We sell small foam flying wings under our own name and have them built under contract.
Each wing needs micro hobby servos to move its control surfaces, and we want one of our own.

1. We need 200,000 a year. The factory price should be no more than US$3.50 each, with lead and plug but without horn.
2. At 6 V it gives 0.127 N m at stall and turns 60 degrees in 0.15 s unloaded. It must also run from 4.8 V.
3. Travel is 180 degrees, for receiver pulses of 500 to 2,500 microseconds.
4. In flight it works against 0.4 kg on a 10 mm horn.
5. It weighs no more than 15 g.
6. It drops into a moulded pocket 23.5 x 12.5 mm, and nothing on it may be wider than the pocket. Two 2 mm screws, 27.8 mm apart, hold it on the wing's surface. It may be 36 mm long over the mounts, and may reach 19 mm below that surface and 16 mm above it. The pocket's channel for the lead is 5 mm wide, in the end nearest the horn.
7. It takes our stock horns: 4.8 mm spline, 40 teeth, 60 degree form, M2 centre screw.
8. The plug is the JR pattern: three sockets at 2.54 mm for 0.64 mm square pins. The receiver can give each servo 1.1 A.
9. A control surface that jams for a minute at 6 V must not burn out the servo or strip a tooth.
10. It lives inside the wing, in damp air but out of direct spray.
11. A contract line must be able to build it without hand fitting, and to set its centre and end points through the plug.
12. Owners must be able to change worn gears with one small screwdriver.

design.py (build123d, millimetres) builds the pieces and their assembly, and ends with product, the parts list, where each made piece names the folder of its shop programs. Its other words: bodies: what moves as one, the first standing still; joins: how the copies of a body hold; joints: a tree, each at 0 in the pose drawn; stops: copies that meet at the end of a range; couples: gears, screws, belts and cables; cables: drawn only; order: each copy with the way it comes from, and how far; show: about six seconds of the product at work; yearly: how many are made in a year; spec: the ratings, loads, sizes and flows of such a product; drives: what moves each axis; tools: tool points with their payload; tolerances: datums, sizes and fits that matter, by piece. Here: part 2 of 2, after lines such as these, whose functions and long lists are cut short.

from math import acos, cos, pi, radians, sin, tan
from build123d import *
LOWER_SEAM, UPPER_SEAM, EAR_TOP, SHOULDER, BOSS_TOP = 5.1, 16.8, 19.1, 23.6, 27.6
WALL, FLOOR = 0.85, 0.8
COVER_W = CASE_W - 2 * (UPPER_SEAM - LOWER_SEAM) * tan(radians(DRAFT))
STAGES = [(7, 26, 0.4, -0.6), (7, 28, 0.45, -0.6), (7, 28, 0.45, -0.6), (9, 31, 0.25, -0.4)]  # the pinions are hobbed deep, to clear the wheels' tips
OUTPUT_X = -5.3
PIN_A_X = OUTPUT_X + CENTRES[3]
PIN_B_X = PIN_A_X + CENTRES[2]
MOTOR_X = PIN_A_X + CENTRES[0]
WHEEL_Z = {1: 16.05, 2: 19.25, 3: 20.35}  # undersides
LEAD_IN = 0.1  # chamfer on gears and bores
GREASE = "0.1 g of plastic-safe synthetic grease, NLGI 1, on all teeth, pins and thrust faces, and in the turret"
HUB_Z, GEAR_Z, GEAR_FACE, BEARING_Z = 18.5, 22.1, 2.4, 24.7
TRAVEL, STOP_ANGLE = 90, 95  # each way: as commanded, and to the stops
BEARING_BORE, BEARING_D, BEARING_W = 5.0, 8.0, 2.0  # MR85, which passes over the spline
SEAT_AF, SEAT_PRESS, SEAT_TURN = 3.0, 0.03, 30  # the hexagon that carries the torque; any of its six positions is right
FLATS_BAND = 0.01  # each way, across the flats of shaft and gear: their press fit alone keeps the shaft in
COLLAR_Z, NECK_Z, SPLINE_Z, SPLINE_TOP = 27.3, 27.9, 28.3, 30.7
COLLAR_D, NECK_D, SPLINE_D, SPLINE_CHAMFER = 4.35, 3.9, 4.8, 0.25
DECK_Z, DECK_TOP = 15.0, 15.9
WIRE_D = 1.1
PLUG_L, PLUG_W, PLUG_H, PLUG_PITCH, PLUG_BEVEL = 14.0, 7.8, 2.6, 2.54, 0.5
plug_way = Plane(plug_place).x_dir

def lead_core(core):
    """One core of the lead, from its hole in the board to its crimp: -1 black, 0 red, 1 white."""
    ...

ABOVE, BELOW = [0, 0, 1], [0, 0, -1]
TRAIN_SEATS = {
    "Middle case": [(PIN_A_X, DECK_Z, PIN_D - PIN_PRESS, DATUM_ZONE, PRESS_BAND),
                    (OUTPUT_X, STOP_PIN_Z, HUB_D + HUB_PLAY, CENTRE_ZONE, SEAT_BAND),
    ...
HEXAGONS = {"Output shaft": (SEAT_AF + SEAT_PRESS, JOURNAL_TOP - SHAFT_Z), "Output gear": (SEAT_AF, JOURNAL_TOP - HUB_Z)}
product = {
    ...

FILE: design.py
    "joints": [
        {"name": "output", "type": "hinge", "on": "case", "moves": "output", "at": [OUTPUT_X, 0, BEARING_Z], "axis": ABOVE, "range": [-STOP_ANGLE, STOP_ANGLE]},
        {"name": "gear 3", "type": "hinge", "on": "case", "moves": "gear 3", "at": [PIN_A_X, 0, WHEEL_Z[3]], "axis": ABOVE},
        {"name": "gear 2", "type": "hinge", "on": "case", "moves": "gear 2", "at": [PIN_B_X, 0, WHEEL_Z[2]], "axis": ABOVE},
        {"name": "gear 1", "type": "hinge", "on": "case", "moves": "gear 1", "at": [PIN_A_X, 0, WHEEL_Z[1]], "axis": ABOVE},
        {"name": "rotor", "type": "hinge", "on": "case", "moves": "rotor", "at": [MOTOR_X, 0, DECK_Z], "axis": ABOVE},
    ],
    "stops": [{"joint": "output", "at": end, "between": ["Stop pin-1", "Middle case-1"]} for end in (-STOP_ANGLE, STOP_ANGLE)],
    "couples": [
        {"follows": "gear 3", "drive": "output", "ratio": -STAGES[3][1] / STAGES[3][0], "between": ["Third pinion-1", "Output gear-1"]},
        {"follows": "gear 2", "drive": "gear 3", "ratio": -STAGES[2][1] / STAGES[2][0], "between": ["Second pinion-1", "Third wheel-1"]},
        {"follows": "gear 1", "drive": "gear 2", "ratio": -STAGES[1][1] / STAGES[1][0], "between": ["First pinion-1", "Second wheel-1"]},
        {"follows": "rotor", "drive": "gear 1", "ratio": -STAGES[0][1] / STAGES[0][0], "between": ["Motor pinion-1", "First wheel-1"]},
    ],
    # Greased (friction 0.1 to 0.17), the train passes 0.75 to 0.6 of the motor's torque. At 4.8 V: 1.02 mN m x 205 x 0.6 = 0.125 N m at stall, and 13100 rpm / 205 = 384 deg/s.
    # On a higher supply the controller holds the motor to a mean of 5.1 V: 1.09 mN m at 0.37 A gives 0.133 N m, and 14000 rpm gives 410 deg/s
    "drives": [{"joint": "output", "by": ["Motor-1", "Motor rotor-1"], "rated": 0.04, "peak": 0.127, "speed": 400, "brake": False}],
    # The 0.4 kg pulls on a 10 mm horn, which the user fits; it is given at the spline
    "tools": [{"on": "Output shaft-1", "at": [OUTPUT_X, 0, SPLINE_TOP], "payload_kg": 0.4}],
    # Logic: 3.3 V from regulator U3, under 15 mA, for controller U1, the bridge's inputs and the potentiometer; U1 reads the supply through R2 and R3.
    # Motor: H-bridge U2 (1.8 A); its two tabs are soldered straight into the board.
    # Potentiometer: its three pins are soldered straight into RV1's holes, the wiper in the middle, to U1's converter.
    # Command: the white core, through R1 to U1, which is bought programmed. There is no brake, fan or stop button: pulling the plug cuts the drive.
    # Limits: U1 clamps every command to TRAVEL from the middle of the stops, and after 2 s of full drive without movement it drops to 1.8 V (0.25 W), which still holds the rated torque.
    # The lead is one three-core ribbon, soldered to the board and crimped into the sockets; its cores are listed singly
    "cables": [{"d": WIRE_D, "finish": finish, "through": lead_core(core)} for core, finish in ((-1, "black plastic"), (0, "#d8323c plastic"), (1, "white plastic"))],
    "order": [
        {"put": ["Middle case-1"]},
        {"group": "motor", "steps": [{"put": ["Motor-1", "Motor rotor-1"]}, {"put": ["Motor pinion-1"], "from": ABOVE, "travel": 4}]},
        {"put": ["@motor"], "from": BELOW, "travel": 18},
        {"put": ["Potentiometer-1", "Sensor shaft-1"], "from": BELOW, "travel": 22},
        # the board, with the lead on, goes over the motor's tabs and the potentiometer's pins, which stand clear of the case's rim, and is soldered from below
        {"put": ["Control board-1"], "from": BELOW, "travel": 5},
        {"put": ["Long gear pin-1", "Short gear pin-1"], "from": ABOVE, "travel": 9},
        # pins, turret and each gear get their share of GREASE as the gears go on; none goes into the motor or the potentiometer
        {"group": "gear 1", "steps": [{"put": ["First wheel-1"]}, {"put": ["First pinion-1"], "from": ABOVE, "travel": 3}]},
        {"put": ["@gear 1"], "from": ABOVE, "travel": 12},
        {"group": "gear 2", "steps": [{"put": ["Second wheel-1"]}, {"put": ["Second pinion-1"], "from": ABOVE, "travel": 3}]},
        {"put": ["@gear 2"], "from": ABOVE, "travel": 10},
        {"put": ["Thrust washer-1"], "from": ABOVE, "travel": 9},
        {"group": "gear 3", "steps": [{"put": ["Third wheel-1"]}, {"put": ["Third pinion-1"], "from": ABOVE, "travel": 3}]},
        {"put": ["@gear 3"], "from": ABOVE, "travel": 8},
        {"group": "output", "steps": [
            {"put": ["Output gear-1"]},
            {"put": ["Output shaft-1"], "from": ABOVE, "travel": 5},
            {"put": ["Stop pin-1"], "from": BELOW, "travel": 7}]},
        # with the power off, a key turns the sensor shaft to the middle of its track (2.5 kOhm), where its flats lie along the case;
        # the gear then drops over it, with the stop pin midway between the posts
        {"put": ["@output"], "from": ABOVE, "travel": 9},
        # a mandrel presses the bearing home by its outer ring; it then slides over the journal, and leaves the output its END_PLAY
        {"group": "cover", "steps": [{"put": ["Top cover-1"]}, {"put": ["Bearing inner ring-1", "Bearing outer ring-1"], "from": BELOW, "travel": 11}]},
        {"put": ["@cover"], "from": ABOVE, "travel": 16},
        {"put": ["Bottom cover-1"], "from": BELOW, "travel": 6},
        {"put": [f"Case screw-{n}" for n in (1, 2, 3, 4)], "from": BELOW, "travel": 22},
        {"group": "plug", "steps": [{"put": ["Plug housing-1"]}, {"put": [f"Socket contact-{n}" for n in (1, 2, 3)], "from": list(-plug_way), "travel": PLUG_L}]},
        {"put": ["@plug"], "from": ABOVE, "travel": 10},
        # calibration, through the plug: U1 times a tester's crystal-timed pulses against its own clock, creeps to both stops,
        # and keeps the clock's factor and the potentiometer's two readings in its EEPROM
    ],
    # datums: the upper seam, the hole of pin A, the output's seat
    "tolerances": {piece: {"datums": [[0, (COVER_W - WALL) / 2, UPPER_SEAM], *([x, 0, z] for x, z, *_ in seats[:2])],
                           "features": [{"at": [x, 0, z], "d": d, "position": zone, **({"size": band} if band else {})} for x, z, d, zone, band in seats]}
                   for piece, seats in TRAIN_SEATS.items()}
                  # datums: the stop face, and one flat, from which the opposite one is gauged
                  | {piece: {"datums": [[COLLAR_D / 2 - LEAD_IN, 0, z], [-flats / 2, SEAT_AF / 6, z - BEARING_W]],
                             "features": [{"at": [flats / 2, SEAT_AF / 6, z - BEARING_W], "place": FLATS_BAND}]}
                     for piece, (flats, z) in HEXAGONS.items()},
    "show": [
        {"move": {"output": TRAVEL}, "seconds": 1},
        {"move": {"output": -TRAVEL}, "seconds": 2},
        {"move": {"output": 30}, "seconds": 1.2},
        {"move": {"output": -30}, "seconds": 0.9},
        {"move": {"output": 0}, "seconds": 0.9},
    ],
    "spec": {
        "grams": 13.5, "volts": 6, "grease": GREASE,
        "watts": 6.6,
        "mates": [["Top cover-1", "holes 27.8"], ["Output shaft-1", "M2"]],
        "loads": [{"joint": "output", "newton_metres": 0.17}],  # stall, with the freest gears (0.75)
    },
}
